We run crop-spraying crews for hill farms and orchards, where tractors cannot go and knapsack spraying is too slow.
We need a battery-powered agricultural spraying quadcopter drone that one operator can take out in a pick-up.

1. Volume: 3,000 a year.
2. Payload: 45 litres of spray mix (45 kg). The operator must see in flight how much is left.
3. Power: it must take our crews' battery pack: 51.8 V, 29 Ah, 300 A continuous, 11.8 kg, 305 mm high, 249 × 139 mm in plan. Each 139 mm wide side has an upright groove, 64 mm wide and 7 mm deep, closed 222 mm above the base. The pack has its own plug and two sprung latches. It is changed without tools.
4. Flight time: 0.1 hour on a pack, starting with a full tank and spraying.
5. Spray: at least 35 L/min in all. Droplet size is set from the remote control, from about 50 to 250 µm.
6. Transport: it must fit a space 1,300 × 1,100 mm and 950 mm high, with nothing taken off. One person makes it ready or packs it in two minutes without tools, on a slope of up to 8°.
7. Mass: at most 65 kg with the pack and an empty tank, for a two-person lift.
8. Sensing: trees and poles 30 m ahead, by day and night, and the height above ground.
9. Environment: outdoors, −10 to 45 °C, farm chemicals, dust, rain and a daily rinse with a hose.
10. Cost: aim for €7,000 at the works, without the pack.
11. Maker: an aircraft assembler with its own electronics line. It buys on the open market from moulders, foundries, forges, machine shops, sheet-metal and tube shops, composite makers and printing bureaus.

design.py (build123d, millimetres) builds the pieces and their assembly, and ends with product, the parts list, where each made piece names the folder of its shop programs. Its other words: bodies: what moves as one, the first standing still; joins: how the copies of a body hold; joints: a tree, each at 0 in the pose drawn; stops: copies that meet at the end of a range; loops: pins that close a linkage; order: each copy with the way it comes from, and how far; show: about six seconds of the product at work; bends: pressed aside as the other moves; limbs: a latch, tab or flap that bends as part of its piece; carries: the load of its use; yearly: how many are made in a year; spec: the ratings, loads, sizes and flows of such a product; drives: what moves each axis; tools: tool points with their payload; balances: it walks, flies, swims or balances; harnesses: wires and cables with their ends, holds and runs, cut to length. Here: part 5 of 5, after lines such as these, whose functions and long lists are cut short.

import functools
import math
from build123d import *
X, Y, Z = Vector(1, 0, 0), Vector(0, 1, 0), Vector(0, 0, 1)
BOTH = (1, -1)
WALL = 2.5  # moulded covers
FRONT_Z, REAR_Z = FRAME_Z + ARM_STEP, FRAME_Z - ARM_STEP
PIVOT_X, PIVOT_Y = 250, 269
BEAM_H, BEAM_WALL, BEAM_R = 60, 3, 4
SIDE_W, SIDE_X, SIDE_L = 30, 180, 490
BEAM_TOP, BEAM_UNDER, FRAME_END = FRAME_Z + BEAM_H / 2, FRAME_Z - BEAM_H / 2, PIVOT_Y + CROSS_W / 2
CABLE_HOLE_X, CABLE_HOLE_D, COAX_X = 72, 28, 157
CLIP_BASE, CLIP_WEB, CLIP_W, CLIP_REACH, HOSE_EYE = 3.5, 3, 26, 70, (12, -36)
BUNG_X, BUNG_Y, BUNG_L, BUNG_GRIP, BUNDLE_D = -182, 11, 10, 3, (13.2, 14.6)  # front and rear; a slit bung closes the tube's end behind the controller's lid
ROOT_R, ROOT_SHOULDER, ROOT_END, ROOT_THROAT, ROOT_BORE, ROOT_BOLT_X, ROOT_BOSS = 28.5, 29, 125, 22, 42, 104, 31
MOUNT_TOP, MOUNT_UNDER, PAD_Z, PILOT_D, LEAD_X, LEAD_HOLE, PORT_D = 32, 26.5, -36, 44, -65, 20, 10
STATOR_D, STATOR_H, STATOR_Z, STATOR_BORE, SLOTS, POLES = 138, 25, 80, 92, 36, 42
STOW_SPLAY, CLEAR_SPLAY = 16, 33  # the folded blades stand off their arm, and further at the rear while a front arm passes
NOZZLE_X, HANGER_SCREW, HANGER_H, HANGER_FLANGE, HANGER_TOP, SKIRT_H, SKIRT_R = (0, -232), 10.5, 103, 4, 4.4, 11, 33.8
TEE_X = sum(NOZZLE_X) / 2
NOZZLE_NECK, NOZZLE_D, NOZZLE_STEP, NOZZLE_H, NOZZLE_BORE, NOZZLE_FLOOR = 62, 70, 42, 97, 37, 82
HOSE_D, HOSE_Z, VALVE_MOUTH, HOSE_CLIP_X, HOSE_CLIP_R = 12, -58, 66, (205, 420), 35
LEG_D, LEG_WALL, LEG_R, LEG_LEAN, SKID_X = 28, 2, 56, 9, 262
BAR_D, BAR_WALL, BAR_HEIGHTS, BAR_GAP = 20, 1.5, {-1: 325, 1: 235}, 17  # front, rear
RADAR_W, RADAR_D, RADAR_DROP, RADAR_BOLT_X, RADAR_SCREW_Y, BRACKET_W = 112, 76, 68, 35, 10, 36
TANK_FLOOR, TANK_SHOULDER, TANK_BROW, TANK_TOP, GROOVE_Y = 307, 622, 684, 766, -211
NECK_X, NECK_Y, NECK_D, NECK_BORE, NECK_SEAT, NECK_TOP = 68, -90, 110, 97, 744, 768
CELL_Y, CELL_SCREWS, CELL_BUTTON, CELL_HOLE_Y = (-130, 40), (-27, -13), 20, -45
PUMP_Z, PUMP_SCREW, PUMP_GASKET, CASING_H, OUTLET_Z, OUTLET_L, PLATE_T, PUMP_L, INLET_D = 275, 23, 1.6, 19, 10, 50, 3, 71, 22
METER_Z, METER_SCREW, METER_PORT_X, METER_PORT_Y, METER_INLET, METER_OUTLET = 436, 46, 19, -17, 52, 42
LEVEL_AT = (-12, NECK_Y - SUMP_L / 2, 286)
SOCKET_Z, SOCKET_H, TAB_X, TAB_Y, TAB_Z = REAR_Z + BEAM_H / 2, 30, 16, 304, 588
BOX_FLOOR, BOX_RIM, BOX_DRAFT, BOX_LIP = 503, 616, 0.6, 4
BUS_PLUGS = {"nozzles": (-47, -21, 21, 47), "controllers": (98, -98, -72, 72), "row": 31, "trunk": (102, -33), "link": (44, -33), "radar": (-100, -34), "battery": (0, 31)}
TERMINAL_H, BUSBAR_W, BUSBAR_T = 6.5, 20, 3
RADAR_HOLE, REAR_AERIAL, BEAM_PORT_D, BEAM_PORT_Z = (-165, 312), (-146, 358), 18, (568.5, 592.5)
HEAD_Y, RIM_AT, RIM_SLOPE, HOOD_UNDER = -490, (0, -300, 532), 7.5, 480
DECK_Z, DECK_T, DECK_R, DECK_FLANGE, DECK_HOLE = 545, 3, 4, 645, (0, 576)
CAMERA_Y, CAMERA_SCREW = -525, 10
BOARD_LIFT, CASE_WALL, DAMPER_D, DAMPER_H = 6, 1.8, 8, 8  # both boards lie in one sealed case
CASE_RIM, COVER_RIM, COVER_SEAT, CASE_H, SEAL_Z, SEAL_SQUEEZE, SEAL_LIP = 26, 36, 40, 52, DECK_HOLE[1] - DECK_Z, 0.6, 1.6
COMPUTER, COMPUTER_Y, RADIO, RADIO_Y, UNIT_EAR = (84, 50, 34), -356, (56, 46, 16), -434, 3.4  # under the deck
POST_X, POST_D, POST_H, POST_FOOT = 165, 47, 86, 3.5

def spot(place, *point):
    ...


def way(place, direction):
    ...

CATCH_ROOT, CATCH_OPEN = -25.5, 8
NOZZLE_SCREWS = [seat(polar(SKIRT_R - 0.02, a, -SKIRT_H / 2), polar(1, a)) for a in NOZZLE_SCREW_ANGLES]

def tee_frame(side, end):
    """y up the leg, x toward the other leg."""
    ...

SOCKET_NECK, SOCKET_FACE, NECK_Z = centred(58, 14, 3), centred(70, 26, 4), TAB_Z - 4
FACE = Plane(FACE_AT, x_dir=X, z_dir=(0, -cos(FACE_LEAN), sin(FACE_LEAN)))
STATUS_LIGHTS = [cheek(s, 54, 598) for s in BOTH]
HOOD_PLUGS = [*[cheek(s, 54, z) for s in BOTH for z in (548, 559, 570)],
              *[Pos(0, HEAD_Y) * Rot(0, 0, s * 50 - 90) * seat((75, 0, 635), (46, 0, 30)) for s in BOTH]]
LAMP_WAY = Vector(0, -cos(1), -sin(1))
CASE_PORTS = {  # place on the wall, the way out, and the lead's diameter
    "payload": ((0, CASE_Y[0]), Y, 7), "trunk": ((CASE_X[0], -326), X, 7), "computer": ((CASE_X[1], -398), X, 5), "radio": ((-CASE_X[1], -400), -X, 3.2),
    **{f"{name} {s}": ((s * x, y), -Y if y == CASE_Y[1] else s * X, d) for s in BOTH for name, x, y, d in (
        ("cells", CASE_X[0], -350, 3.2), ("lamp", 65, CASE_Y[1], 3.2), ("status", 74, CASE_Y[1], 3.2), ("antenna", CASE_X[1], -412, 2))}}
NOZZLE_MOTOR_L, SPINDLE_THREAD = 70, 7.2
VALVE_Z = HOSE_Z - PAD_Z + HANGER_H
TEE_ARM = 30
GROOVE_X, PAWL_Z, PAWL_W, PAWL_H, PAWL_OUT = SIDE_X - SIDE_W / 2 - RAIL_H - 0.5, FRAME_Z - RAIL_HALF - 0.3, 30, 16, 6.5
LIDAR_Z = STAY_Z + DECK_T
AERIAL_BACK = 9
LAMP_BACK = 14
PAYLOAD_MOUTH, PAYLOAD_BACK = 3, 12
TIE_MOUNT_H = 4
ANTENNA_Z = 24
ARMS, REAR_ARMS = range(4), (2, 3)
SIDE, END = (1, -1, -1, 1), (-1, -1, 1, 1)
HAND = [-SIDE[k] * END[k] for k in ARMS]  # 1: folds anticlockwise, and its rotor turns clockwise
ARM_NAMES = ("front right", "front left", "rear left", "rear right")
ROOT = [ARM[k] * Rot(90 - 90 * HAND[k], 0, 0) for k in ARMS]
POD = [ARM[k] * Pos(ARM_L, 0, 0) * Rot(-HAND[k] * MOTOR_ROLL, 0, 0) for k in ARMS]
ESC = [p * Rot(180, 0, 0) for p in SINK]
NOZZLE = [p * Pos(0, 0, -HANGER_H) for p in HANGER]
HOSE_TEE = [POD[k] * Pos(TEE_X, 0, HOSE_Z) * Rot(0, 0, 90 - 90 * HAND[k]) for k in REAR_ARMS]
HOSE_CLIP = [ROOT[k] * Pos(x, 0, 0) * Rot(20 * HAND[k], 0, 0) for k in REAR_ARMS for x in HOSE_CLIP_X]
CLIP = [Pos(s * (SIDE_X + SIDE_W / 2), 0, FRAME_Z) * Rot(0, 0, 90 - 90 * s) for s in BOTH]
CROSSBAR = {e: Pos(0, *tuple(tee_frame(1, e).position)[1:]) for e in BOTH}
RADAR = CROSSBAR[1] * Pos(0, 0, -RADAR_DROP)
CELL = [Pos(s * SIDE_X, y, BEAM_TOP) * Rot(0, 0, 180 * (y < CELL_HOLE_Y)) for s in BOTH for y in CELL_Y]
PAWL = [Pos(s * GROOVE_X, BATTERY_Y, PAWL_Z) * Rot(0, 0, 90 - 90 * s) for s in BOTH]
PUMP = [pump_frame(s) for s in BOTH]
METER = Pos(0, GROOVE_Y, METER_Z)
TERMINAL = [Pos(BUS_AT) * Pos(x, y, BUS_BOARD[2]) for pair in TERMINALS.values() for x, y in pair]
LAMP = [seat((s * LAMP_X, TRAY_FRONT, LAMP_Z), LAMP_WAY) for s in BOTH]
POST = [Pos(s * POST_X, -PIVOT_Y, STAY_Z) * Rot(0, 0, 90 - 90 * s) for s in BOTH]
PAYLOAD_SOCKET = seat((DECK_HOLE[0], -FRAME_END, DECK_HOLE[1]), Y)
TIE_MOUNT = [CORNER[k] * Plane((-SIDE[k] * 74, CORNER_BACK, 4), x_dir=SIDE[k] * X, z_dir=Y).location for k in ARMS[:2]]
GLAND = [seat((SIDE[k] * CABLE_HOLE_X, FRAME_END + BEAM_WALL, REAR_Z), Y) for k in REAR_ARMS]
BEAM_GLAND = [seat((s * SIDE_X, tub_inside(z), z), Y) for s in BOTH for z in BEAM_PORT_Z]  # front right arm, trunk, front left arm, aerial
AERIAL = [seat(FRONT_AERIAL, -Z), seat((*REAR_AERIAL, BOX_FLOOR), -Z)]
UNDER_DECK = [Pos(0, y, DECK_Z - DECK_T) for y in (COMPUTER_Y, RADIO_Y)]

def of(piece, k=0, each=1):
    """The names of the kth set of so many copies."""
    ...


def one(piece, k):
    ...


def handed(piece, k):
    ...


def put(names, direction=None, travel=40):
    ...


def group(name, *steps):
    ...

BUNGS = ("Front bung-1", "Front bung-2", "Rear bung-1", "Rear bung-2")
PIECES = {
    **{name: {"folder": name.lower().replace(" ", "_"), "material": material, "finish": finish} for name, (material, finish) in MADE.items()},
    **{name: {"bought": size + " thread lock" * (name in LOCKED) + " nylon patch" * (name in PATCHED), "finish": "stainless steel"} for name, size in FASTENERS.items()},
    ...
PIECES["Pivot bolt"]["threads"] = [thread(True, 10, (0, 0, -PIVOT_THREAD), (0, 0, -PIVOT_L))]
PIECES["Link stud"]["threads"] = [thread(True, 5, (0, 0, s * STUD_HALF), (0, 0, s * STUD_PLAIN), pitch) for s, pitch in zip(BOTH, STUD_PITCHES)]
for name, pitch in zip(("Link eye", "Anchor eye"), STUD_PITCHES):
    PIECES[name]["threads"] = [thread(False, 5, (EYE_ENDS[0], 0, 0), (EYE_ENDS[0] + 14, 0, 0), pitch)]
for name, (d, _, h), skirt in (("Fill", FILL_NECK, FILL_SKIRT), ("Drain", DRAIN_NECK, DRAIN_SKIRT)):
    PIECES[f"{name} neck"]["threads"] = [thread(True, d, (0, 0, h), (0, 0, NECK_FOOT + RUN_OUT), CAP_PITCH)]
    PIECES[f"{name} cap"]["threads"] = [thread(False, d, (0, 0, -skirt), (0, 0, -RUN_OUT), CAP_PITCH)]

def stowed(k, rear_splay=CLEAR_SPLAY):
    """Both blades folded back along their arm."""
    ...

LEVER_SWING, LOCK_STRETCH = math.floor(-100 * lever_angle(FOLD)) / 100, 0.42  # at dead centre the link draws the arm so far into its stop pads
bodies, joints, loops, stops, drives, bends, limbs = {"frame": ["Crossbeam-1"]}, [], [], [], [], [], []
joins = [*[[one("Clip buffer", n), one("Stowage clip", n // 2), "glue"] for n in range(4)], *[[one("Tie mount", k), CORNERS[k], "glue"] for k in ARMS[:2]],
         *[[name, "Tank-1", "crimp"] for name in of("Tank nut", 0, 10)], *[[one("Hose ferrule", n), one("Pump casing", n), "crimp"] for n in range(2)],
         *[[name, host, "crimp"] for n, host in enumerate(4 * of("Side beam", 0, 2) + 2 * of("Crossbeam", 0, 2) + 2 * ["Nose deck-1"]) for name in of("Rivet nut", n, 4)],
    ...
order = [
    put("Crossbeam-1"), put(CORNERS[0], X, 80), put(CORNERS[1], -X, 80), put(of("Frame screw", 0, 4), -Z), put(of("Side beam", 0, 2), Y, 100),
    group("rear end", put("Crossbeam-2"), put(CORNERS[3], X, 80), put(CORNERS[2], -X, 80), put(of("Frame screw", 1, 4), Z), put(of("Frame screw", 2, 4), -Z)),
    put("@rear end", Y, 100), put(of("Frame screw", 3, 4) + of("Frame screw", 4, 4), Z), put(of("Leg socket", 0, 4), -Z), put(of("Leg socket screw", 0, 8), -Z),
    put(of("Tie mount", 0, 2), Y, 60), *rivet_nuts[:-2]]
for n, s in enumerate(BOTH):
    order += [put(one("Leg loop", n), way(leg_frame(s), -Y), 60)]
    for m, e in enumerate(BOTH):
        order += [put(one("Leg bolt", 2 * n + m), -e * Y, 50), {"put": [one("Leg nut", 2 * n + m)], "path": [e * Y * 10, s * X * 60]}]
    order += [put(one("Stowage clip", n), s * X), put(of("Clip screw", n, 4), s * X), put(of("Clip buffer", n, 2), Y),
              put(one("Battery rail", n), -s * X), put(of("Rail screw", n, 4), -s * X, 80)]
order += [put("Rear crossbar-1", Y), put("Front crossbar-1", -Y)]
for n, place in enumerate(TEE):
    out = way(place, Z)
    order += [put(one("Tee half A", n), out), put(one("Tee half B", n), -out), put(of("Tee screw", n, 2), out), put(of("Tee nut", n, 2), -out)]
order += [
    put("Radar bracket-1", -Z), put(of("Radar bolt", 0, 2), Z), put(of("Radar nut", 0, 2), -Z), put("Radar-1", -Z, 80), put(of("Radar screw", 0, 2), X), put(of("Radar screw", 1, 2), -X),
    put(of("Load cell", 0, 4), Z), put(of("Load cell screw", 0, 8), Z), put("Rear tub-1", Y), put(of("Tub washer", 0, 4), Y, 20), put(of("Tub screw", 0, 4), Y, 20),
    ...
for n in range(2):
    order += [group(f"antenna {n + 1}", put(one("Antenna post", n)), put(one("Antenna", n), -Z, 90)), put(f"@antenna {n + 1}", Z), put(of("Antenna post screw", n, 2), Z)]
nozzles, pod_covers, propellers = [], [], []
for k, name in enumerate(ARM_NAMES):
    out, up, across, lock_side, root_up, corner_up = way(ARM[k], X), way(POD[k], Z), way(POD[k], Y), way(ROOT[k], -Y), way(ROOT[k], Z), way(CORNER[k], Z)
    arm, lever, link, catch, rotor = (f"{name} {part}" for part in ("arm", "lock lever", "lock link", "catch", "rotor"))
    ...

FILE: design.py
for n, place in enumerate(NOZZLE):
    arm, disc, up = f"{ARM_NAMES[REAR_ARMS[n // 2]]} arm", f"nozzle disc {n + 1}", way(place, Z)
    motor = [one("Nozzle motor", n), one("Nozzle motor rotor", n)]
    bodies[arm] += [copy for piece, each in (("Nozzle hanger", 1), ("Hanger screw", 2), ("Nozzle body", 1), ("Nozzle screw", 3), ("Nozzle motor", 1), ("Nozzle motor screw", 2),
                                             ("Sealing washer", 2), ("Shaft seal", 1), ("Feed cap", 1), ("Feed cap screw", 3), ("Anti-drip valve", 1), ("Valve O-ring", 1)) for copy in of(piece, n, each)]
    bodies[disc] = [one(piece, n) for piece in ("Nozzle motor rotor", "Spray disc", "Toothed disc", "Shoulder washer", "Nut washer", "Disc nut")]
    joints += [{"name": disc, "type": "hinge", "on": arm, "moves": disc, "at": spot(place, 0, 0, -NOZZLE_FLOOR), "axis": up}]
    drives += [{"joint": disc, "by": motor, "rated": 0.2, "peak": 0.45, "speed": 10000 * 6}]
    joins += [[one("Shaft seal", n), one("Nozzle body", n), "press"], [one("Toothed disc", n), one("Spray disc", n), "weld"]]  # ultrasonic, on the vanes
    order += [group(f"hanger {n + 1}", put(one("Anti-drip valve", n)), put(one("Valve O-ring", n), -up), put(one("Nozzle hanger", n), way(place, -X))),
              {"put": [f"@hanger {n + 1}"], "path": [-up * 2, way(place, -X) * 40]},  # the valve slides onto its hose
              put(of("Hanger screw", n, 2), -up, 120)]
    nozzles += [
        group(disc, put(one("Spray disc", n)), put(one("Toothed disc", n), up)),
        group(f"nozzle {n + 1}", put(one("Nozzle body", n)), put(one("Shaft seal", n), -up), put(motor, up, 140), put(of("Sealing washer", n, 2), -up, 60),
              put(of("Nozzle motor screw", n, 2), -up, 60), put(one("Feed cap", n), -up, 50), put(of("Feed cap screw", n, 3), -up), put(one("Shoulder washer", n), -up),
              put(f"@{disc}", -up), put(one("Nut washer", n), -up), put(one("Disc nut", n), -up)),
        put(f"@nozzle {n + 1}", -up), *[put(screw, way(place * p, Z), 15) for screw, p in zip(of("Nozzle screw", n, 3), NOZZLE_SCREWS)]]

tank = [put("Tank-1"), put("Fill neck-1", Z), put("Drain neck-1", -Z), put(of("Tank nut", 4, 2), -Y), put("Level switch-1", -Y)]
for n, s in enumerate(BOTH):
    impeller, motor, out = f"pump impeller {n + 1}", [one("Pump motor", n), one("Pump motor rotor", n)], s * X
    bodies[impeller] = [motor[1], one("Impeller", n), one("Shoulder washer", 4 + n), one("Nut washer", 4 + n), one("Impeller nut", n)]
    bodies[f"battery pawl {n + 1}"] = [one("Battery pawl", n)]
    joints += [{"name": f"battery pawl {n + 1}", "type": "slide", "on": "frame", "moves": f"battery pawl {n + 1}", "at": PAWL[n].position, "axis": -out, "range": [0, PAWL_OUT],
                "holds_by": ["Battery-1", one("Battery pawl", n)]}]
    joints += [{"name": impeller, "type": "hinge", "on": "frame", "moves": impeller, "at": spot(PUMP[n], 0, 0, 32), "axis": out}]
    drives += [{"joint": impeller, "by": motor, "rated": 0.18, "peak": 0.4, "speed": 10500 * 6}]
    joins += [[one("Shaft seal", 4 + n), one("Pump plate", n), "press"]]
    order += [group(f"pump {n + 1}", put(one("Pump plate", n)), put(one("Shaft seal", 4 + n), -out), put(motor, out), put(one("Shoulder washer", 4 + n), -out), put(one("Impeller", n), -out), put(one("Nut washer", 4 + n), -out),
                    put(one("Impeller nut", n), -out), put(one("Pump O-ring", n), -out), put(one("Pump casing", n), -out), put(one("Hose ferrule", n), -Y), put([one("Pump gasket", n), one("Inlet seal", n)], -out))]
    tank += [put(of("Tank nut", n, 4), out), put(f"@pump {n + 1}", out), put(of("Pump screw", n, 4), out, 85)]

tank += [group("filter", put("Filter frame-1"), put("Outlet filter-1", Y), put("Outlet filter-2", -Y)), put("@filter", -Z, 130),
         put("Drain gasket-1", -Z), put("Drain cap-1", -Z), put("Pump guard-1", -Z, 90), put(of("Guard screw", 0, 2), X), put(of("Guard screw", 1, 2), -X),
         put("Flow meter-1", -Y), put(of("Flow meter screw", 0, 2), -Y), put("Fill strainer-1", Z, 80), put("Fill O-ring-1", Z),
         group("fill cap", put("Fill cap-1"), put("Vent valve-1", -Z)), put("@fill cap", Z)]
order += [
    *nozzles, *pod_covers, put(of("Terminal screw", 0, 8), Z), group("tank", *tank), put("@tank", Z, 540),
    *[{"put": of("Tank keeper", n, 2), "path": [Y * 40, s * X * 40]} for n, s in enumerate(BOTH)], put(of("Keeper screw", 0, 8), -Z), put("Flight controller cover-1", Z), put(of("Flight cover screw", 0, 6), Z), put("Case vent-1", Z),
    group("lidar", put("Lidar-1"), put("Lidar stay-1", -Z), put(of("Lidar post", 0, 2), -Z)), put("@lidar", Z, 120), put(of("Stay screw", 0, 4), Z), put(of("Lidar post screw", 0, 2), -Z),
    group("tray", put("Nose tray-1"), *[put([one("Lamp", n), one("Lamp lens", n)], LAMP_WAY) for n in range(2)], put(of("Panel nut", 0, 2), -LAMP_WAY, 16),
          put("Link aerial-1", -Z), put("Panel nut-4", Z)),
    put("@tray", -Z, 70), put(of("Tray screw", 0, 4), -Z, 100),
    group("hood", put("Nose hood-1"), put("Nose window-1", -FACE.z_dir, 30), *[put(one("Status light", n), way(p, Z)) for n, p in enumerate(STATUS_LIGHTS)],
          *[put(one("Hood plug", n), way(p, Z)) for n, p in enumerate(HOOD_PLUGS)]),
    put("@hood", Z, 340), put(of("Hood screw", 0, 4), Z, 60),
    group("rear cover", put("Rear cover-1"), put("Cover gasket-1", -Z)), put("@rear cover", Z), put(of("Rear cover screw", 0, 8), Z), *propellers,
    {**put(["Battery-1", *of("Battery pawl", 0, 2)], Z, 360), "aside": {one("Battery pawl", n): -s * PAWL_OUT * X for n, s in enumerate(BOTH)}}]


def flying(turns):
    """Rotors, nozzle discs and pumps after so many turns of the rotors."""
    return {**{f"{name} rotor": -HAND[k] * 360 * turns for k, name in enumerate(ARM_NAMES)},
            **{f"nozzle disc {n + 1}": 720 * turns for n in range(4)}, **{f"pump impeller {n + 1}": 720 * turns for n in range(2)}}


def parked(arms, rear_splay):
    return {joint: angle + flying(SHOW_TURNS).get(joint, 0) for k in arms for joint, angle in stowed(k, rear_splay).items()}


FOLD_ORDER = (0, 3, 1, 2)  # a side at a time


def folded(k):
    return {f"{ARM_NAMES[k]} lock lever": LEVER_SWING}


# Wiring
# 52 V: battery, socket, busbars, two terminals a pole, bus board; from there the four speed controllers, the nozzles (7 A fuses) and the trunk (15 A) to the hub, which feeds the pumps (7 A).
#   A speed controller bears 80 A, and 200 A for 3 s, and trips at 260 A; an arm has no fuse, which could only stop a rotor in flight. Any one rotor may take its peak (190 A);
#   the flight controller keeps the sum to the pack's 600 A for 10 s, which gives 1.7 times the loaded weight.
# 12 V, 6 A: made on the hub for the perception computer and its lidar (5 A fuse), lamps and status lights (2 A), radar, flow meter and load cells (1 A).
# 12 V, 1 A: a converter of their own for the flight controller, radio and camera; the 6 A rail stands by through a diode.
# 3.3 V: made on the flight controller and on each speed controller. There is no stop button: the radio stops the motors, and the battery's switch cuts the bus.
# CAN 1 commands the speed controllers and reads the battery; CAN 2 serves the drivers in the nozzle and pump motors, the sensors, and the computer's list of obstacles.
# The lidar's scan goes to that computer by Ethernet.

BUS_PCB, HUB_PCB, FC_PCB = "Bus board-1", "Hub board-1", "Flight controller board-1"
SENSOR_NETS, SENSOR_COLOURS = ("CAN2_H", "CAN2_L", "GND"), ("red", "yellow", "green", "black")
ARM_AMPS, PHASE_AMPS, SPRAY_AMPS = 62, 90, 3.9  # spraying with a full tank at 50 V: four arms, four nozzles and the trunk make 273 A


def port(board, number, **more):
    return {"board": board, "ref": f"J{number}", **more}


def wire_end(piece, place, at, out, by="lead", **more):
    return {"on": piece, "by": by, "at": spot(place, *at), "out": way(place, out), **more}


def hold(place, at, along, **more):
    return {"at": spot(place, *at), "along": way(place, Vector(along).normalized()), **more}


def led(place, *points):
    return [spot(place, *p) for p in points]


def sided(s, *points):
    return [Vector(s * x, y, z) for x, y, z in points]


def can_pair(bus, a, b, pins):
    return {"kind": "2x0.14 screened twisted cable", "d": 2.4, "from": a, "to": b,
            "cores": [[f"{bus}_{line}", str(p), str(q), colour, 0.05] for line, colour, (p, q) in zip("HL", ("yellow", "green"), pins)]}


def sensor_cable(a, b, supply, amps, mm2=0.14, d=3.2):
    cores = zip((supply, *SENSOR_NETS), SENSOR_COLOURS, (amps, 0.05, 0.05, amps))
    return {"kind": f"4x{mm2} screened cable", "d": d, "from": a, "to": b, "cores": [[net, str(n), str(n), *rest] for n, (net, *rest) in enumerate(cores, 1)]}


def hose(name, after, start, end, run, **holds):
    """A hose is laid as a harness of one cable, and ends at the tips of its fittings"""
    return {"name": name, "after": after, "ends": {"in": start, "out": end}, "holds": holds, "runs": [["in", *run, "out"]],
            "cables": [{"kind": "grey PU hose 12x9", "d": HOSE_D, "from": "in", "to": "out"}]}


def in_pod(k, *points):
    """-y is the speed controller's side."""
    return [spot(POD[k], x, HAND[k] * y, z) for x, y, z in points]


def bullet(k, number):
    """A 6.5 mm plug, 120 A, in its socket on a speed controller."""
    return port(one("Speed controller board", k), number, by="bullet", out=way(ESC[k], Z), amps=120, mm2=16, keyed="colour marks; plus is a socket and minus a pin")


def in_seal(name):
    at, out, _ = CASE_PORTS[name]
    return hold(Pos(0, 0, DECK_Z), Vector(*at, SEAL_Z) - out * CASE_WALL / 2, out, by="Case seal-1")


PHASE_LOOPS = {"U": (100, (-88, 13, 6), (-120, 4, 2)), "V": (88, (-78, 13, -4), (-100, 4, -10)), "W": (80, (-68, 14, -2), (-74, 6, -17), (-81, -10, -10))}  # slack to unplug the controller


def phase_leads(k):
    return {"name": f"Phases {ARM_NAMES[k]}", "after": one("Link screw", k),
            "ends": {"motor": wire_end(one("Motor stator", k), POD[k], (-60, 0, STATOR_Z - 4), -Z),
                     **{phase: bullet(k, n) for n, phase in enumerate("UVW", 3)}},
            "holds": {"fork": hold(POD[k], (LEAD_X - 1, 3 * HAND[k], 16), (-0.2, 0.5 * HAND[k], -1))},
            "runs": [["motor", 63, *in_pod(k, (LEAD_X, 0, 28)), "fork"], *[["fork", length, *in_pod(k, *loop), phase] for phase, (length, *loop) in PHASE_LOOPS.items()]],
            "wires": [[f"PHASE_{phase}", f"{phase}.1", f"motor.{n}", f"AWG6 silicone {colour}", PHASE_AMPS] for n, (phase, colour) in enumerate(zip("UVW", ("blue", "yellow", "orange")), 1)]}


def arm_harness(k):
    s, board, rear, terminal = SIDE[k], one("Speed controller board", k), k in REAR_ARMS, 2 * k + 2
    ends = {"esc+": bullet(k, 1), "esc-": bullet(k, 2), "esc": port(board, 6),
            "bus": port(BUS_PCB, 17 + k, keyed="any order: one bus"),
            **{name: wire_end(one("Power terminal", n), TERMINAL[n], (0, 0, TERMINAL_H), -Y if rear else s * X, "ring M5", row=Z) for n, name in enumerate(("bus+", "bus-"), terminal)}}
    mount = handed("Motor mount", k)
    holds = {"bung": hold(POD[k], (BUNG_X, BUNG_Y * HAND[k], 0), X, by=BUNGS[k]), "floor": hold(POD[k], (-130, 0, -23), X, by="glue", on=mount)}
    hinge = led(ROOT[k], (300, 4, 0), (ROOT_BOLT_X, 12, 0), (30, 12, 0), (-4, 15, 0))
    runs = [["esc+", 90, *in_pod(k, (-140, 2, -10 * HAND[k])), "bung"], ["esc-", 92, *in_pod(k, (-134, 2, 10 * HAND[k])), "bung"],
            ["esc", 108, *in_pod(k, (-70, -14, -16)), "floor", 62, "bung"],
            ["box", 53 if rear else 112, "bus+"], ["box", 53 if rear else 100, "bus-"],
            ["box", 108 if rear else 152, *sided(s, (CABLE_HOLE_X, 355, 550) if rear else (115, 368, 556)), "bus"]]
    feed = "AWG6 silicone" if rear else "AWG8 silicone"  # the rear bundles are warmer, as they also hold the nozzles' leads
    wires = [["VBAT>VIN", "bus+.1", "esc+.1", f"{feed} red", ARM_AMPS], ["GND", "bus-.1", "esc-.1", f"{feed} black", ARM_AMPS]]
    cables = [can_pair("CAN1", "bus", "esc", ((1, 1), (2, 2)))]
    if rear:
        holds |= {"wall": hold(POD[k], (-90, 22.4 * HAND[k], 0), X, by="glue", on=mount), "branch": hold(POD[k], (-272, 6 * HAND[k], 0), X),
                  "box": hold(GLAND[k - 2], (0, 0, -BEAM_WALL / 2), Z, by=one("Tub grommet", k - 2))}
        runs += [{"via": ["bung", 91, "branch", 730, *hinge, *sided(s, (170, 269, REAR_Z - 4), (115, 262, REAR_Z), (84, 268, REAR_Z)), "box"], "cover": "braid"}]
        ways = ([224, *in_pod(k, (0, 0, PAD_Z), (-3, 0, -14), (-26, 0, 6), (-50, 2, 6), (-66, 13, 2)), "wall", 94, "bung"],
                [164, *in_pod(k, (NOZZLE_X[1], 0, PAD_Z), (NOZZLE_X[1] - 3, 1, -16)), "branch"])
        for n, run in enumerate(ways, 2 * (k - 2)):
            motor, plug, x = f"nozzle {n + 1}", f"plug {n + 1}", BUS_PLUGS["nozzles"][n]
            ends |= {motor: wire_end(one("Nozzle motor", n), NOZZLE[n], (0, 0, NOZZLE_MOTOR_L - NOZZLE_FLOOR), Z, "push-pull 4", fitted_in_place=True, keyed="reaches one nozzle only"),
                     plug: port(BUS_PCB, 13 + n, keyed="any order: one bus")}
            runs += [{"via": [motor, *run], "cover": "sleeve"}, ["box", 122 if abs(x) < 30 else 112, Vector((x + s * CABLE_HOLE_X) / 2, 345, 558), plug]]
            wires += [[f"NOZZLE{n + 1}", f"{plug}.1", f"{motor}.1", "AWG20 silicone red", SPRAY_AMPS], ["GND", f"{plug}.3", f"{motor}.3", "AWG20 silicone black", SPRAY_AMPS]]
            cables += [can_pair("CAN2", plug, motor, ((2, 2), (4, 4)))]
    else:
        holds |= {"hinge": hold(TIE_MOUNT[k], (0, 0, TIE_MOUNT_H + 7), X, tie=one("Tie mount", k)), "box": hold(BEAM_GLAND[2 * k], (0, 0, -WALL / 2), Z, by=one("Feed grommet", k))}
        runs += [{"via": ["bung", 691, *hinge, "hinge"], "cover": "braid"}, {"via": ["hinge", 903, *sided(
            s, (125, -262, FRONT_Z), (CABLE_HOLE_X - 2, -261, FRONT_Z), (CABLE_HOLE_X - 2, -335, FRONT_Z + 5), (SIDE_X, -335, 573),
            (SIDE_X, -100, 573), (SIDE_X, 100, 574)), "box"], "cover": "spiral", "dressed": True}]  # the hard wrap keeps the feeds off screw tips and cast edges
    return {"name": f"Arm {ARM_NAMES[k]}", "after": "Hanger screw-8", "ends": ends, "holds": holds, "runs": runs, "wires": wires, "cables": cables}


def load_cell_harness(n, s):
    return {"name": f"Load cells {n + 1}", "after": "Deck screw-4",
            "ends": {**{name: wire_end(one("Load cell", m), CELL[m], (0, -35, 3.5), -Y) for m, name in enumerate(("front", "rear"), 2 * n)},
                     "joint": {"by": "splice", "at": Vector(s * SIDE_X, -20, BEAM_TOP + 3.5), "along": Y, "row": X}, "hub": port(HUB_PCB, 8 + n)},
            "holds": {"seal": in_seal(f"cells {s}")},
            "runs": [["front", 77, Vector(s * (SIDE_X + 6), CELL_HOLE_Y, BEAM_TOP + 5), "joint"], ["rear", 25, "joint"],
                     {"via": ["joint", 430, *sided(s, (SIDE_X, CELL_HOLE_Y, BEAM_TOP - 1), (SIDE_X, -62, 599), (SIDE_X, -170, 596), (SIDE_X, -FRAME_END, 596), (160, -306, 570), (125, -346, 560)), "seal", 26, "hub"], "cover": "twisted"}],
            "wires": [[net, f"hub.{pin}", f"joint.{pin}", f"AWG26 silicone {colour}", 0.05] for pin, (net, colour) in enumerate(zip(("AUX12", *SENSOR_NETS), SENSOR_COLOURS), 1)],
            "cables": [sensor_cable("joint", "front", "AUX12", 0.02), sensor_cable("joint", "rear", "AUX12", 0.02)]}


def under_deck(x, y, along, d):
    return hold(Pos(), (x, y, DECK_Z - DECK_T - d / 2), along, by="tape", on="Nose deck-1")


def on_radio(x, plug, **more):
    return wire_end("Link radio-1", UNDER_DECK[1], (x, -RADIO[1] / 2, -10), -Y, plug, **more)


def aerial_lead(n, name, after, x, run, **holds):
    return {"name": f"Link aerial {name}", "after": after, "holds": holds, "runs": [["radio", *run, "aerial"]],
            "ends": {"radio": on_radio(x, "SMA", keyed="either port"), "aerial": wire_end(one("Link aerial", n), AERIAL[n], (0, 0, -AERIAL_BACK), -Z)},
            "cables": [{"kind": "coax", "d": 2.5, "from": "radio", "to": "aerial"}]}


def on_leg(height):
    """On the inner side of the left rear leg."""
    return hold(tee_frame(-1, 1), (LEG_D / 2 + 1.8, height, 0), Y, tie="Leg loop-2")


harnesses = [
    *[load_cell_harness(n, s) for n, s in enumerate(BOTH)],
    {"name": "Trunk", "after": "Deck screw-4",
     "ends": {"bus power": port(BUS_PCB, 21), "bus link": port(BUS_PCB, 22), "hub power": port(HUB_PCB, 1), "hub link": port(HUB_PCB, 2)},
     "holds": {"rear": hold(BEAM_GLAND[1], (0, 0, -WALL / 2), Z, by="Trunk grommet-1"), "front": in_seal("trunk")},
     "runs": [["bus power", 130, Vector(140, 316, 590), "rear"], ["bus link", 195, Vector(70, 313, 570), Vector(150, 312, 600), "rear"], ["front", 38, Vector(67, -328, 584), "hub power"], ["front", 48, "hub link"],
              {"via": ["rear", 710, *sided(1, (SIDE_X, 160, 590), (SIDE_X + 4, -50, 588), (SIDE_X, -160, 588), (SIDE_X, -FRAME_END, 588), (160, -306, 580), (120, -322, 572)), "front"], "cover": "braid"}],
     "wires": [["TRUNK>VBAT", "bus power.2", "hub power.2", "AWG16 silicone red", 9.4], ["GND", "bus power.1", "hub power.1", "AWG16 silicone black", 9.4],
               ["AUX12>+12V", "hub link.1", "bus link.1", "AWG26 silicone red", 0.45], ["GND", "hub link.2", "bus link.2", "AWG26 silicone black", 0.45]],
     "cables": [can_pair("CAN1", "hub link", "bus link", ((3, 3), (4, 4))), can_pair("CAN2", "hub link", "bus link", ((5, 5), (6, 6)))]},
    {"name": "Radar", "after": "Busbar screw-6",
     "ends": {"radar": wire_end("Radar-1", RADAR, (11 - RADAR_W / 2, RADAR_D / 2 + 2, 15), Y), "bus": port(BUS_PCB, 23)},
     "holds": {"bar": hold(CROSSBAR[1], (-125, BAR_D / 2 + 1.8, 0), X, tie="Rear crossbar-1"), "low": on_leg(70), "high": on_leg(160),
               "tub": hold(Pos(*RADAR_HOLE), (0, 0, BOX_FLOOR + WALL / 2), Z, by="Radar grommet-1")},
     "runs": [["radar", 140, *led(RADAR, (-56, 60, 36), (-85, 32, 64)), "bar", 135, "low", 91, "high", 150, "tub", 105, Vector(-132, 312, 545), "bus"]],
     "cables": [sensor_cable("bus", "radar", "+12V", 0.45)]},
    {"name": "Flight controller", "after": "Camera screw-2", "ends": {"hub": port(HUB_PCB, 3, keyed="either way round: pin to pin"), "fc": port(FC_PCB, 1, keyed="either way round: pin to pin")},
     "runs": [{"via": ["hub", 56, Vector(0, -386, 574), "fc"], "cover": "twisted"}],
     "wires": [[net, f"hub.{n}", f"fc.{n}", f"AWG26 silicone {colour}", 0.85 if n < 3 else 0.05] for n, (net, colour) in enumerate(zip(
         "FC12>+12V GND CAN1_H CAN1_L CAN2_H CAN2_L LAMP LEVEL>LEVEL_IN".split(), "red black yellow green orange blue white grey".split()), 1)]},
    {"name": "Battery data", "after": "Busbar screw-6",
     "ends": {"socket": wire_end("Battery socket-1", Pos(), (0, TAB_Y + 9, NECK_Z), Y), "bus": port(BUS_PCB, 24, keyed="any order: one bus")},
     "runs": [["socket", 105, "bus"]], "cables": [can_pair("CAN1", "bus", "socket", ((1, 1), (2, 2)))]},
    {"name": "Camera", "after": "Camera screw-2",
     "ends": {"camera": wire_end("Camera-1", Pos(0, CAMERA_Y, DECK_Z), (-7, 12, 24), Y), "radio": on_radio(-7, "M5 4")},
     "runs": [["camera", 54, Vector(-7, HEAD_Y - 8, DECK_Z + 3), "radio"]], "cables": [{"kind": "USB cable", "d": 2.4, "from": "radio", "to": "camera", "amps": 0.2}]},
    {"name": "Radio", "after": "Camera screw-2", "ends": {"radio": wire_end("Link radio-1", UNDER_DECK[1], (-RADIO[0] / 2, 19, -11), -X), "fc": port(FC_PCB, 2)},
     "holds": {"deck": under_deck(-60, -409, -X, 3.2), "seal": in_seal("radio")},
     "runs": [["radio", 36, "deck"], {"via": ["deck", 115, Vector(-96, -406, 557), "seal"], "cover": "sleeve"}, ["seal", 42, Vector(-24, -404, 579), "fc"]],
     "cables": [{"kind": "4x0.14 cable", "d": 3.2, "from": "fc", "to": "radio",
                 "cores": [[net, str(n), str(n), colour, amps] for n, (net, colour, amps) in enumerate(zip(("+12V", "LINK_TX", "LINK_RX", "GND"), SENSOR_COLOURS, (0.6, 0.01, 0.01, 0.6)), 1)]}]},
    aerial_lead(0, "front", "Tray screw-4", 22, [105, Vector(14, -508, 505)]),
    aerial_lead(1, "rear", "Deck screw-4", -22, [180, Vector(-50, -488, 526), Vector(-76, -455, 532), "deck", 745, Vector(-160, -335, 545), Vector(-SIDE_X, -FRAME_END, 587), Vector(-SIDE_X, 160, 590),
                                                  "tub", 150, Vector(-160, 350, 585)],
                deck=under_deck(-96, -368, (-1, 0.8, 0), 2.6), tub=hold(BEAM_GLAND[3], (0, 0, -WALL / 2), Z, by="Aerial grommet-1")),
    {"name": "Computer", "after": "Camera screw-2", "holds": {"deck": under_deck(72, -416, X, 5), "seal": in_seal("computer")},
     "ends": {"computer": wire_end("Perception computer-1", UNDER_DECK[0], (32, -COMPUTER[1] / 2, -24), -Y), "hub": port(HUB_PCB, 5)},
     "runs": [["computer", 66, "deck", 108, Vector(98, -410, 557), "seal", 60, Vector(24, -390, 586), "hub"]], "cables": [sensor_cable("hub", "computer", "LIDAR12", 3.6, 0.5, 5) | {"kind": "4x0.5 twisted cable"}]},
    {"name": "Lidar", "after": "Lidar post screw-2",
     "ends": {"lidar": wire_end("Lidar-1", Pos(0, HEAD_Y, LIDAR_Z), (0, 0, 0), -Z), "computer": wire_end("Perception computer-1", UNDER_DECK[0], (0, -COMPUTER[1] / 2, -25), -Y, "M12 8")},
     "runs": [["lidar", 195, Vector(2, HEAD_Y, DECK_Z), "computer"]], "cables": [{"kind": "Ethernet and power cable", "d": 5.5, "from": "computer", "to": "lidar", "amps": 2.9}]}]

# The tank's lead: net, pin on the hub, unit, its pin, wire, amps. The plug pair has the hub's pin order
PAYLOAD = [("PUMP1", 1, "pump 1", 1, "AWG20 silicone red", SPRAY_AMPS), ("GND", 6, "pump 1", 4, "AWG20 silicone black", SPRAY_AMPS),
           ("PUMP2", 5, "pump 2", 1, "AWG20 silicone red", SPRAY_AMPS), ("GND", 10, "pump 2", 4, "AWG20 silicone black", SPRAY_AMPS),
           ("AUX12", 3, "meter", 1, "AWG24 silicone orange", 0.2), ("GND", 8, "meter", 4, "AWG24 silicone black", 0.2),
           ("LEVEL", 4, "level", 1, "AWG24 silicone white", 0.01), ("GND", 9, "level", 2, "AWG24 silicone black", 0.01)]
harnesses += [
    {"name": "Payload socket", "after": "Camera screw-2", "ends": {"hub": port(HUB_PCB, 4), "socket": wire_end("Payload socket-1", PAYLOAD_SOCKET, (0, 0, -PAYLOAD_BACK), -Z)},
     "holds": {"seal": in_seal("payload")}, "runs": [["hub", 44, Vector(0, -333, 584), "seal", 10.5, "socket"]],
     "wires": [*[[net, f"hub.{pin}", f"socket.{pin}", wire, amps] for net, pin, _, _, wire, amps in PAYLOAD],
               ["CAN2_H", "hub.2", "socket.2", "AWG24 silicone yellow", 0.05], ["CAN2_L", "hub.7", "socket.7", "AWG24 silicone green", 0.05]]},
    {"name": "Payload", "after": "@tank",
     "ends": {"plug": wire_end("Payload socket-1", PAYLOAD_SOCKET, (0, 0, PAYLOAD_MOUTH), Z, "push-pull 10", exit=-Z), "meter": wire_end("Flow meter-1", METER, (0, -25, 38), Z),
              "level": wire_end("Level switch-1", Pos(LEVEL_AT), (0, -12, 0), -Y),
              **{f"pump {n + 1}": wire_end(one("Pump motor", n), PUMP[n], (27.5, 0, 56), X) for n in range(2)}},
     "holds": {"top": hold(Pos(), (0, -254, 515), -Z), "face": hold(METER, (0, -35, 0), -Z, by="tape", on="Flow meter-1"),
               "groove": hold(Pos(), (0, GROOVE_Y - 4, 345), -Z, by="tape", on="Tank-1"),
               **{f"floor {n + 1}": hold(Pos(), (s * 70, -178, TANK_FLOOR - 2.6), (s, 0.8, 0), by="tape", on="Tank-1") for n, s in enumerate(BOTH)}},
     "runs": [{"via": ["plug", 59, "top", 83, "face", 105, "groove"], "cover": "braid"}, {"via": ["top", 47, "meter"], "cover": "sleeve"}, {"via": ["groove", 110, Vector(-5, -200, 296), "level"], "cover": "sleeve"},
              *[{"via": ["groove", 110, *sided(s, (5, -214, 315), (30, -196, 304)), f"floor {n + 1}", 85, f"pump {n + 1}"], "cover": "sleeve"} for n, s in enumerate(BOTH)]],
     "wires": [[net, f"plug.{pin}", f"{end}.{at}", wire, amps] for net, pin, end, at, wire, amps in PAYLOAD],
     "cables": [can_pair("CAN2", "plug", "meter", ((2, 2), (7, 3))), *[can_pair("CAN2", "meter", f"pump {n + 1}", ((5 + 2 * n, 2), (6 + 2 * n, 3))) for n in range(2)]]},
    *[make(k) for make in (phase_leads, arm_harness) for k in ARMS]]

for n, s in enumerate(BOTH):
    tee, side = HOSE_TEE[1 - n], ("right", "left")[n]
    harnesses += [
        {"name": f"Antenna {side}", "after": "Antenna post screw-4",
         "ends": {"antenna": wire_end(one("Antenna", n), POST[n], (COAX_X - POST_X, 0, ANTENNA_Z), -Z), "fc": port(FC_PCB, 3 + n, exit=-X)},
         "holds": {"seal": in_seal(f"antenna {s}")},
         "runs": [{"via": ["antenna", 290, *sided(s, (COAX_X, -PIVOT_Y, 644), (140, -PIVOT_Y, 634), (85, -272, 632), (CABLE_HOLE_X - 3, -FRAME_END, 629),
                                                  (54, -340, 610), (62, -398, 592)), "seal", (53, 22)[n], "fc"], "cover": "sleeve"}],
         "cables": [{"kind": "coax", "d": 1.1, "from": "fc", "to": "antenna"}]},
        {"name": f"Lamp {side}", "after": "Deck screw-4", "ends": {"lamp": wire_end(one("Lamp", n), LAMP[n], (0, 0, -LAMP_BACK), -Z, "M8 3", keyed="reaches one lamp only"), "hub": port(HUB_PCB, 6 + n)},
         "holds": {"seal": in_seal(f"lamp {s}")},
         "runs": [{"via": ["lamp", 190, *sided(s, (47, -465, 485), (72, -445, 515), (83, -437, DECK_Z)), "seal", 21, "hub"], "cover": "sleeve"}],
         "wires": [["LAMP12", "hub.1", "lamp.1", "AWG24 silicone red", 0.42], ["LAMP_LOW", "hub.2", "lamp.3", "AWG24 silicone black", 0.42]]},
        {"name": f"Status light {side}", "after": "Deck screw-4",
         "ends": {"light": wire_end(one("Status light", n), STATUS_LIGHTS[n], (0, 0, -8), -Z, "solder"), "hub": port(HUB_PCB, 10 + n, keyed="white housing; the lamps' are red")},
         "holds": {"seal": in_seal(f"status {s}")},
         "runs": [{"via": ["light", 215, *sided(s, (48, -500, 600), (70, -440, 585)), "seal", 30, "hub"], "cover": "sleeve"}],
         "wires": [["LAMP12", "hub.1", "light.1", "AWG24 silicone red", 0.02], ["GND", "hub.2", "light.2", "AWG24 silicone black", 0.02]]},
        hose(f"Pump hose {side}", "Flow meter screw-2", wire_end(one("Pump casing", n), PUMP[n], (OUTLET_L, 0, OUTLET_Z), X, "fitting"),
             wire_end("Flow meter-1", METER, (s * METER_PORT_X, METER_PORT_Y, -METER_INLET), -Z, "fitting"), [165, *sided(s, (42, -196, 284), (24, -218, 330))]),
        hose(f"Main hose {side}", "@tank", wire_end("Flow meter-1", METER, (s * METER_PORT_X, METER_PORT_Y, METER_OUTLET), Z, "fitting"), wire_end(one("Hose tee", 1 - n), tee, (0, -TEE_ARM, 0), -Y, "fitting"),
             [465, *sided(s, (36, -240, 512), (80, -255, 522), (160, -248, 520), (208, -215, 520), (212, -120, 536)), "eye",
              525, *sided(s, (212, 120, 525), (226, 215, 480), (290, 335, 478)), "inner", 217, "outer", 285, *led(tee, (s * 85, -70, 12), (s * 25, -72, 0))],
             eye=hold(CLIP[n], (HOSE_EYE[0], 0, HOSE_EYE[1]), Y, by=one("Stowage clip", n)),
             **{name: hold(HOSE_CLIP[m], (0, -HOSE_CLIP_R, 0), X, by=one("Hose clip", m)) for m, name in enumerate(("inner", "outer"), 2 - 2 * n)})]
for n, place in enumerate(NOZZLE):
    harnesses += [hose(f"Nozzle hose {n + 1}", one("Hose tee", n // 2), wire_end(one("Hose tee", n // 2), place, (-TEE_X - TEE_ARM, 0, VALVE_Z), -X, "fitting"),
                       wire_end(one("Anti-drip valve", n), place, (VALVE_MOUTH, 0, VALVE_Z), X, "fitting"), [-TEE_X - TEE_ARM - VALVE_MOUTH])]


SHOW_TURNS = 4
product = {
    "name": "Agricultural spraying quadcopter drone, 45 litres",
    "yearly": 3000,
    "pieces": PIECES, "bodies": bodies, "joins": joins, "joints": joints, "loops": loops, "stops": stops, "bends": bends, "limbs": limbs, "drives": drives, "order": order, "harnesses": harnesses,
    "balances": True,
    "tools": [{"on": "Tank-1", "at": [0, NECK_Y, TANK_SHOULDER - 90], "payload_kg": 45}],
    "carries": [{"on": ["Tank-1"], "newtons": 441}],
    "show": [{"light": True, "seconds": 0.3}, {"move": flying(SHOW_TURNS), "seconds": 3, "steady": True},
             {"move": parked(ARMS, CLEAR_SPLAY) | {limb["name"]: CATCH_OPEN for limb in limbs}, "seconds": 1}, *[{"move": folded(k), "seconds": 0.9} for k in FOLD_ORDER],
             {"move": parked(REAR_ARMS, STOW_SPLAY) | {limb["name"]: 0 for limb in limbs}, "seconds": 0.4}],
    "spec": {"grams": 54600, "size": [None, None, 820], "volts": 51.8, "watts": 12500, "run_hours": 0.1, "use": "outdoor", "celsius": [-10, 45], "rpm": 1700,
             "flows": [*[{"of": "water", "bar": 0.05, "in": [0, NECK_Y, PUMP_Z], "out": spot(p, OUTLET_L - 2, 0, OUTLET_Z), "bore": 6} for p in PUMP],
                       *[{"of": "water", "bar": 2, "in": spot(p, VALVE_MOUTH - 2, 0, VALVE_Z), "out": spot(p, 6, 0, -NOZZLE_H - 16), "bore": 4} for p in NOZZLE]]}}
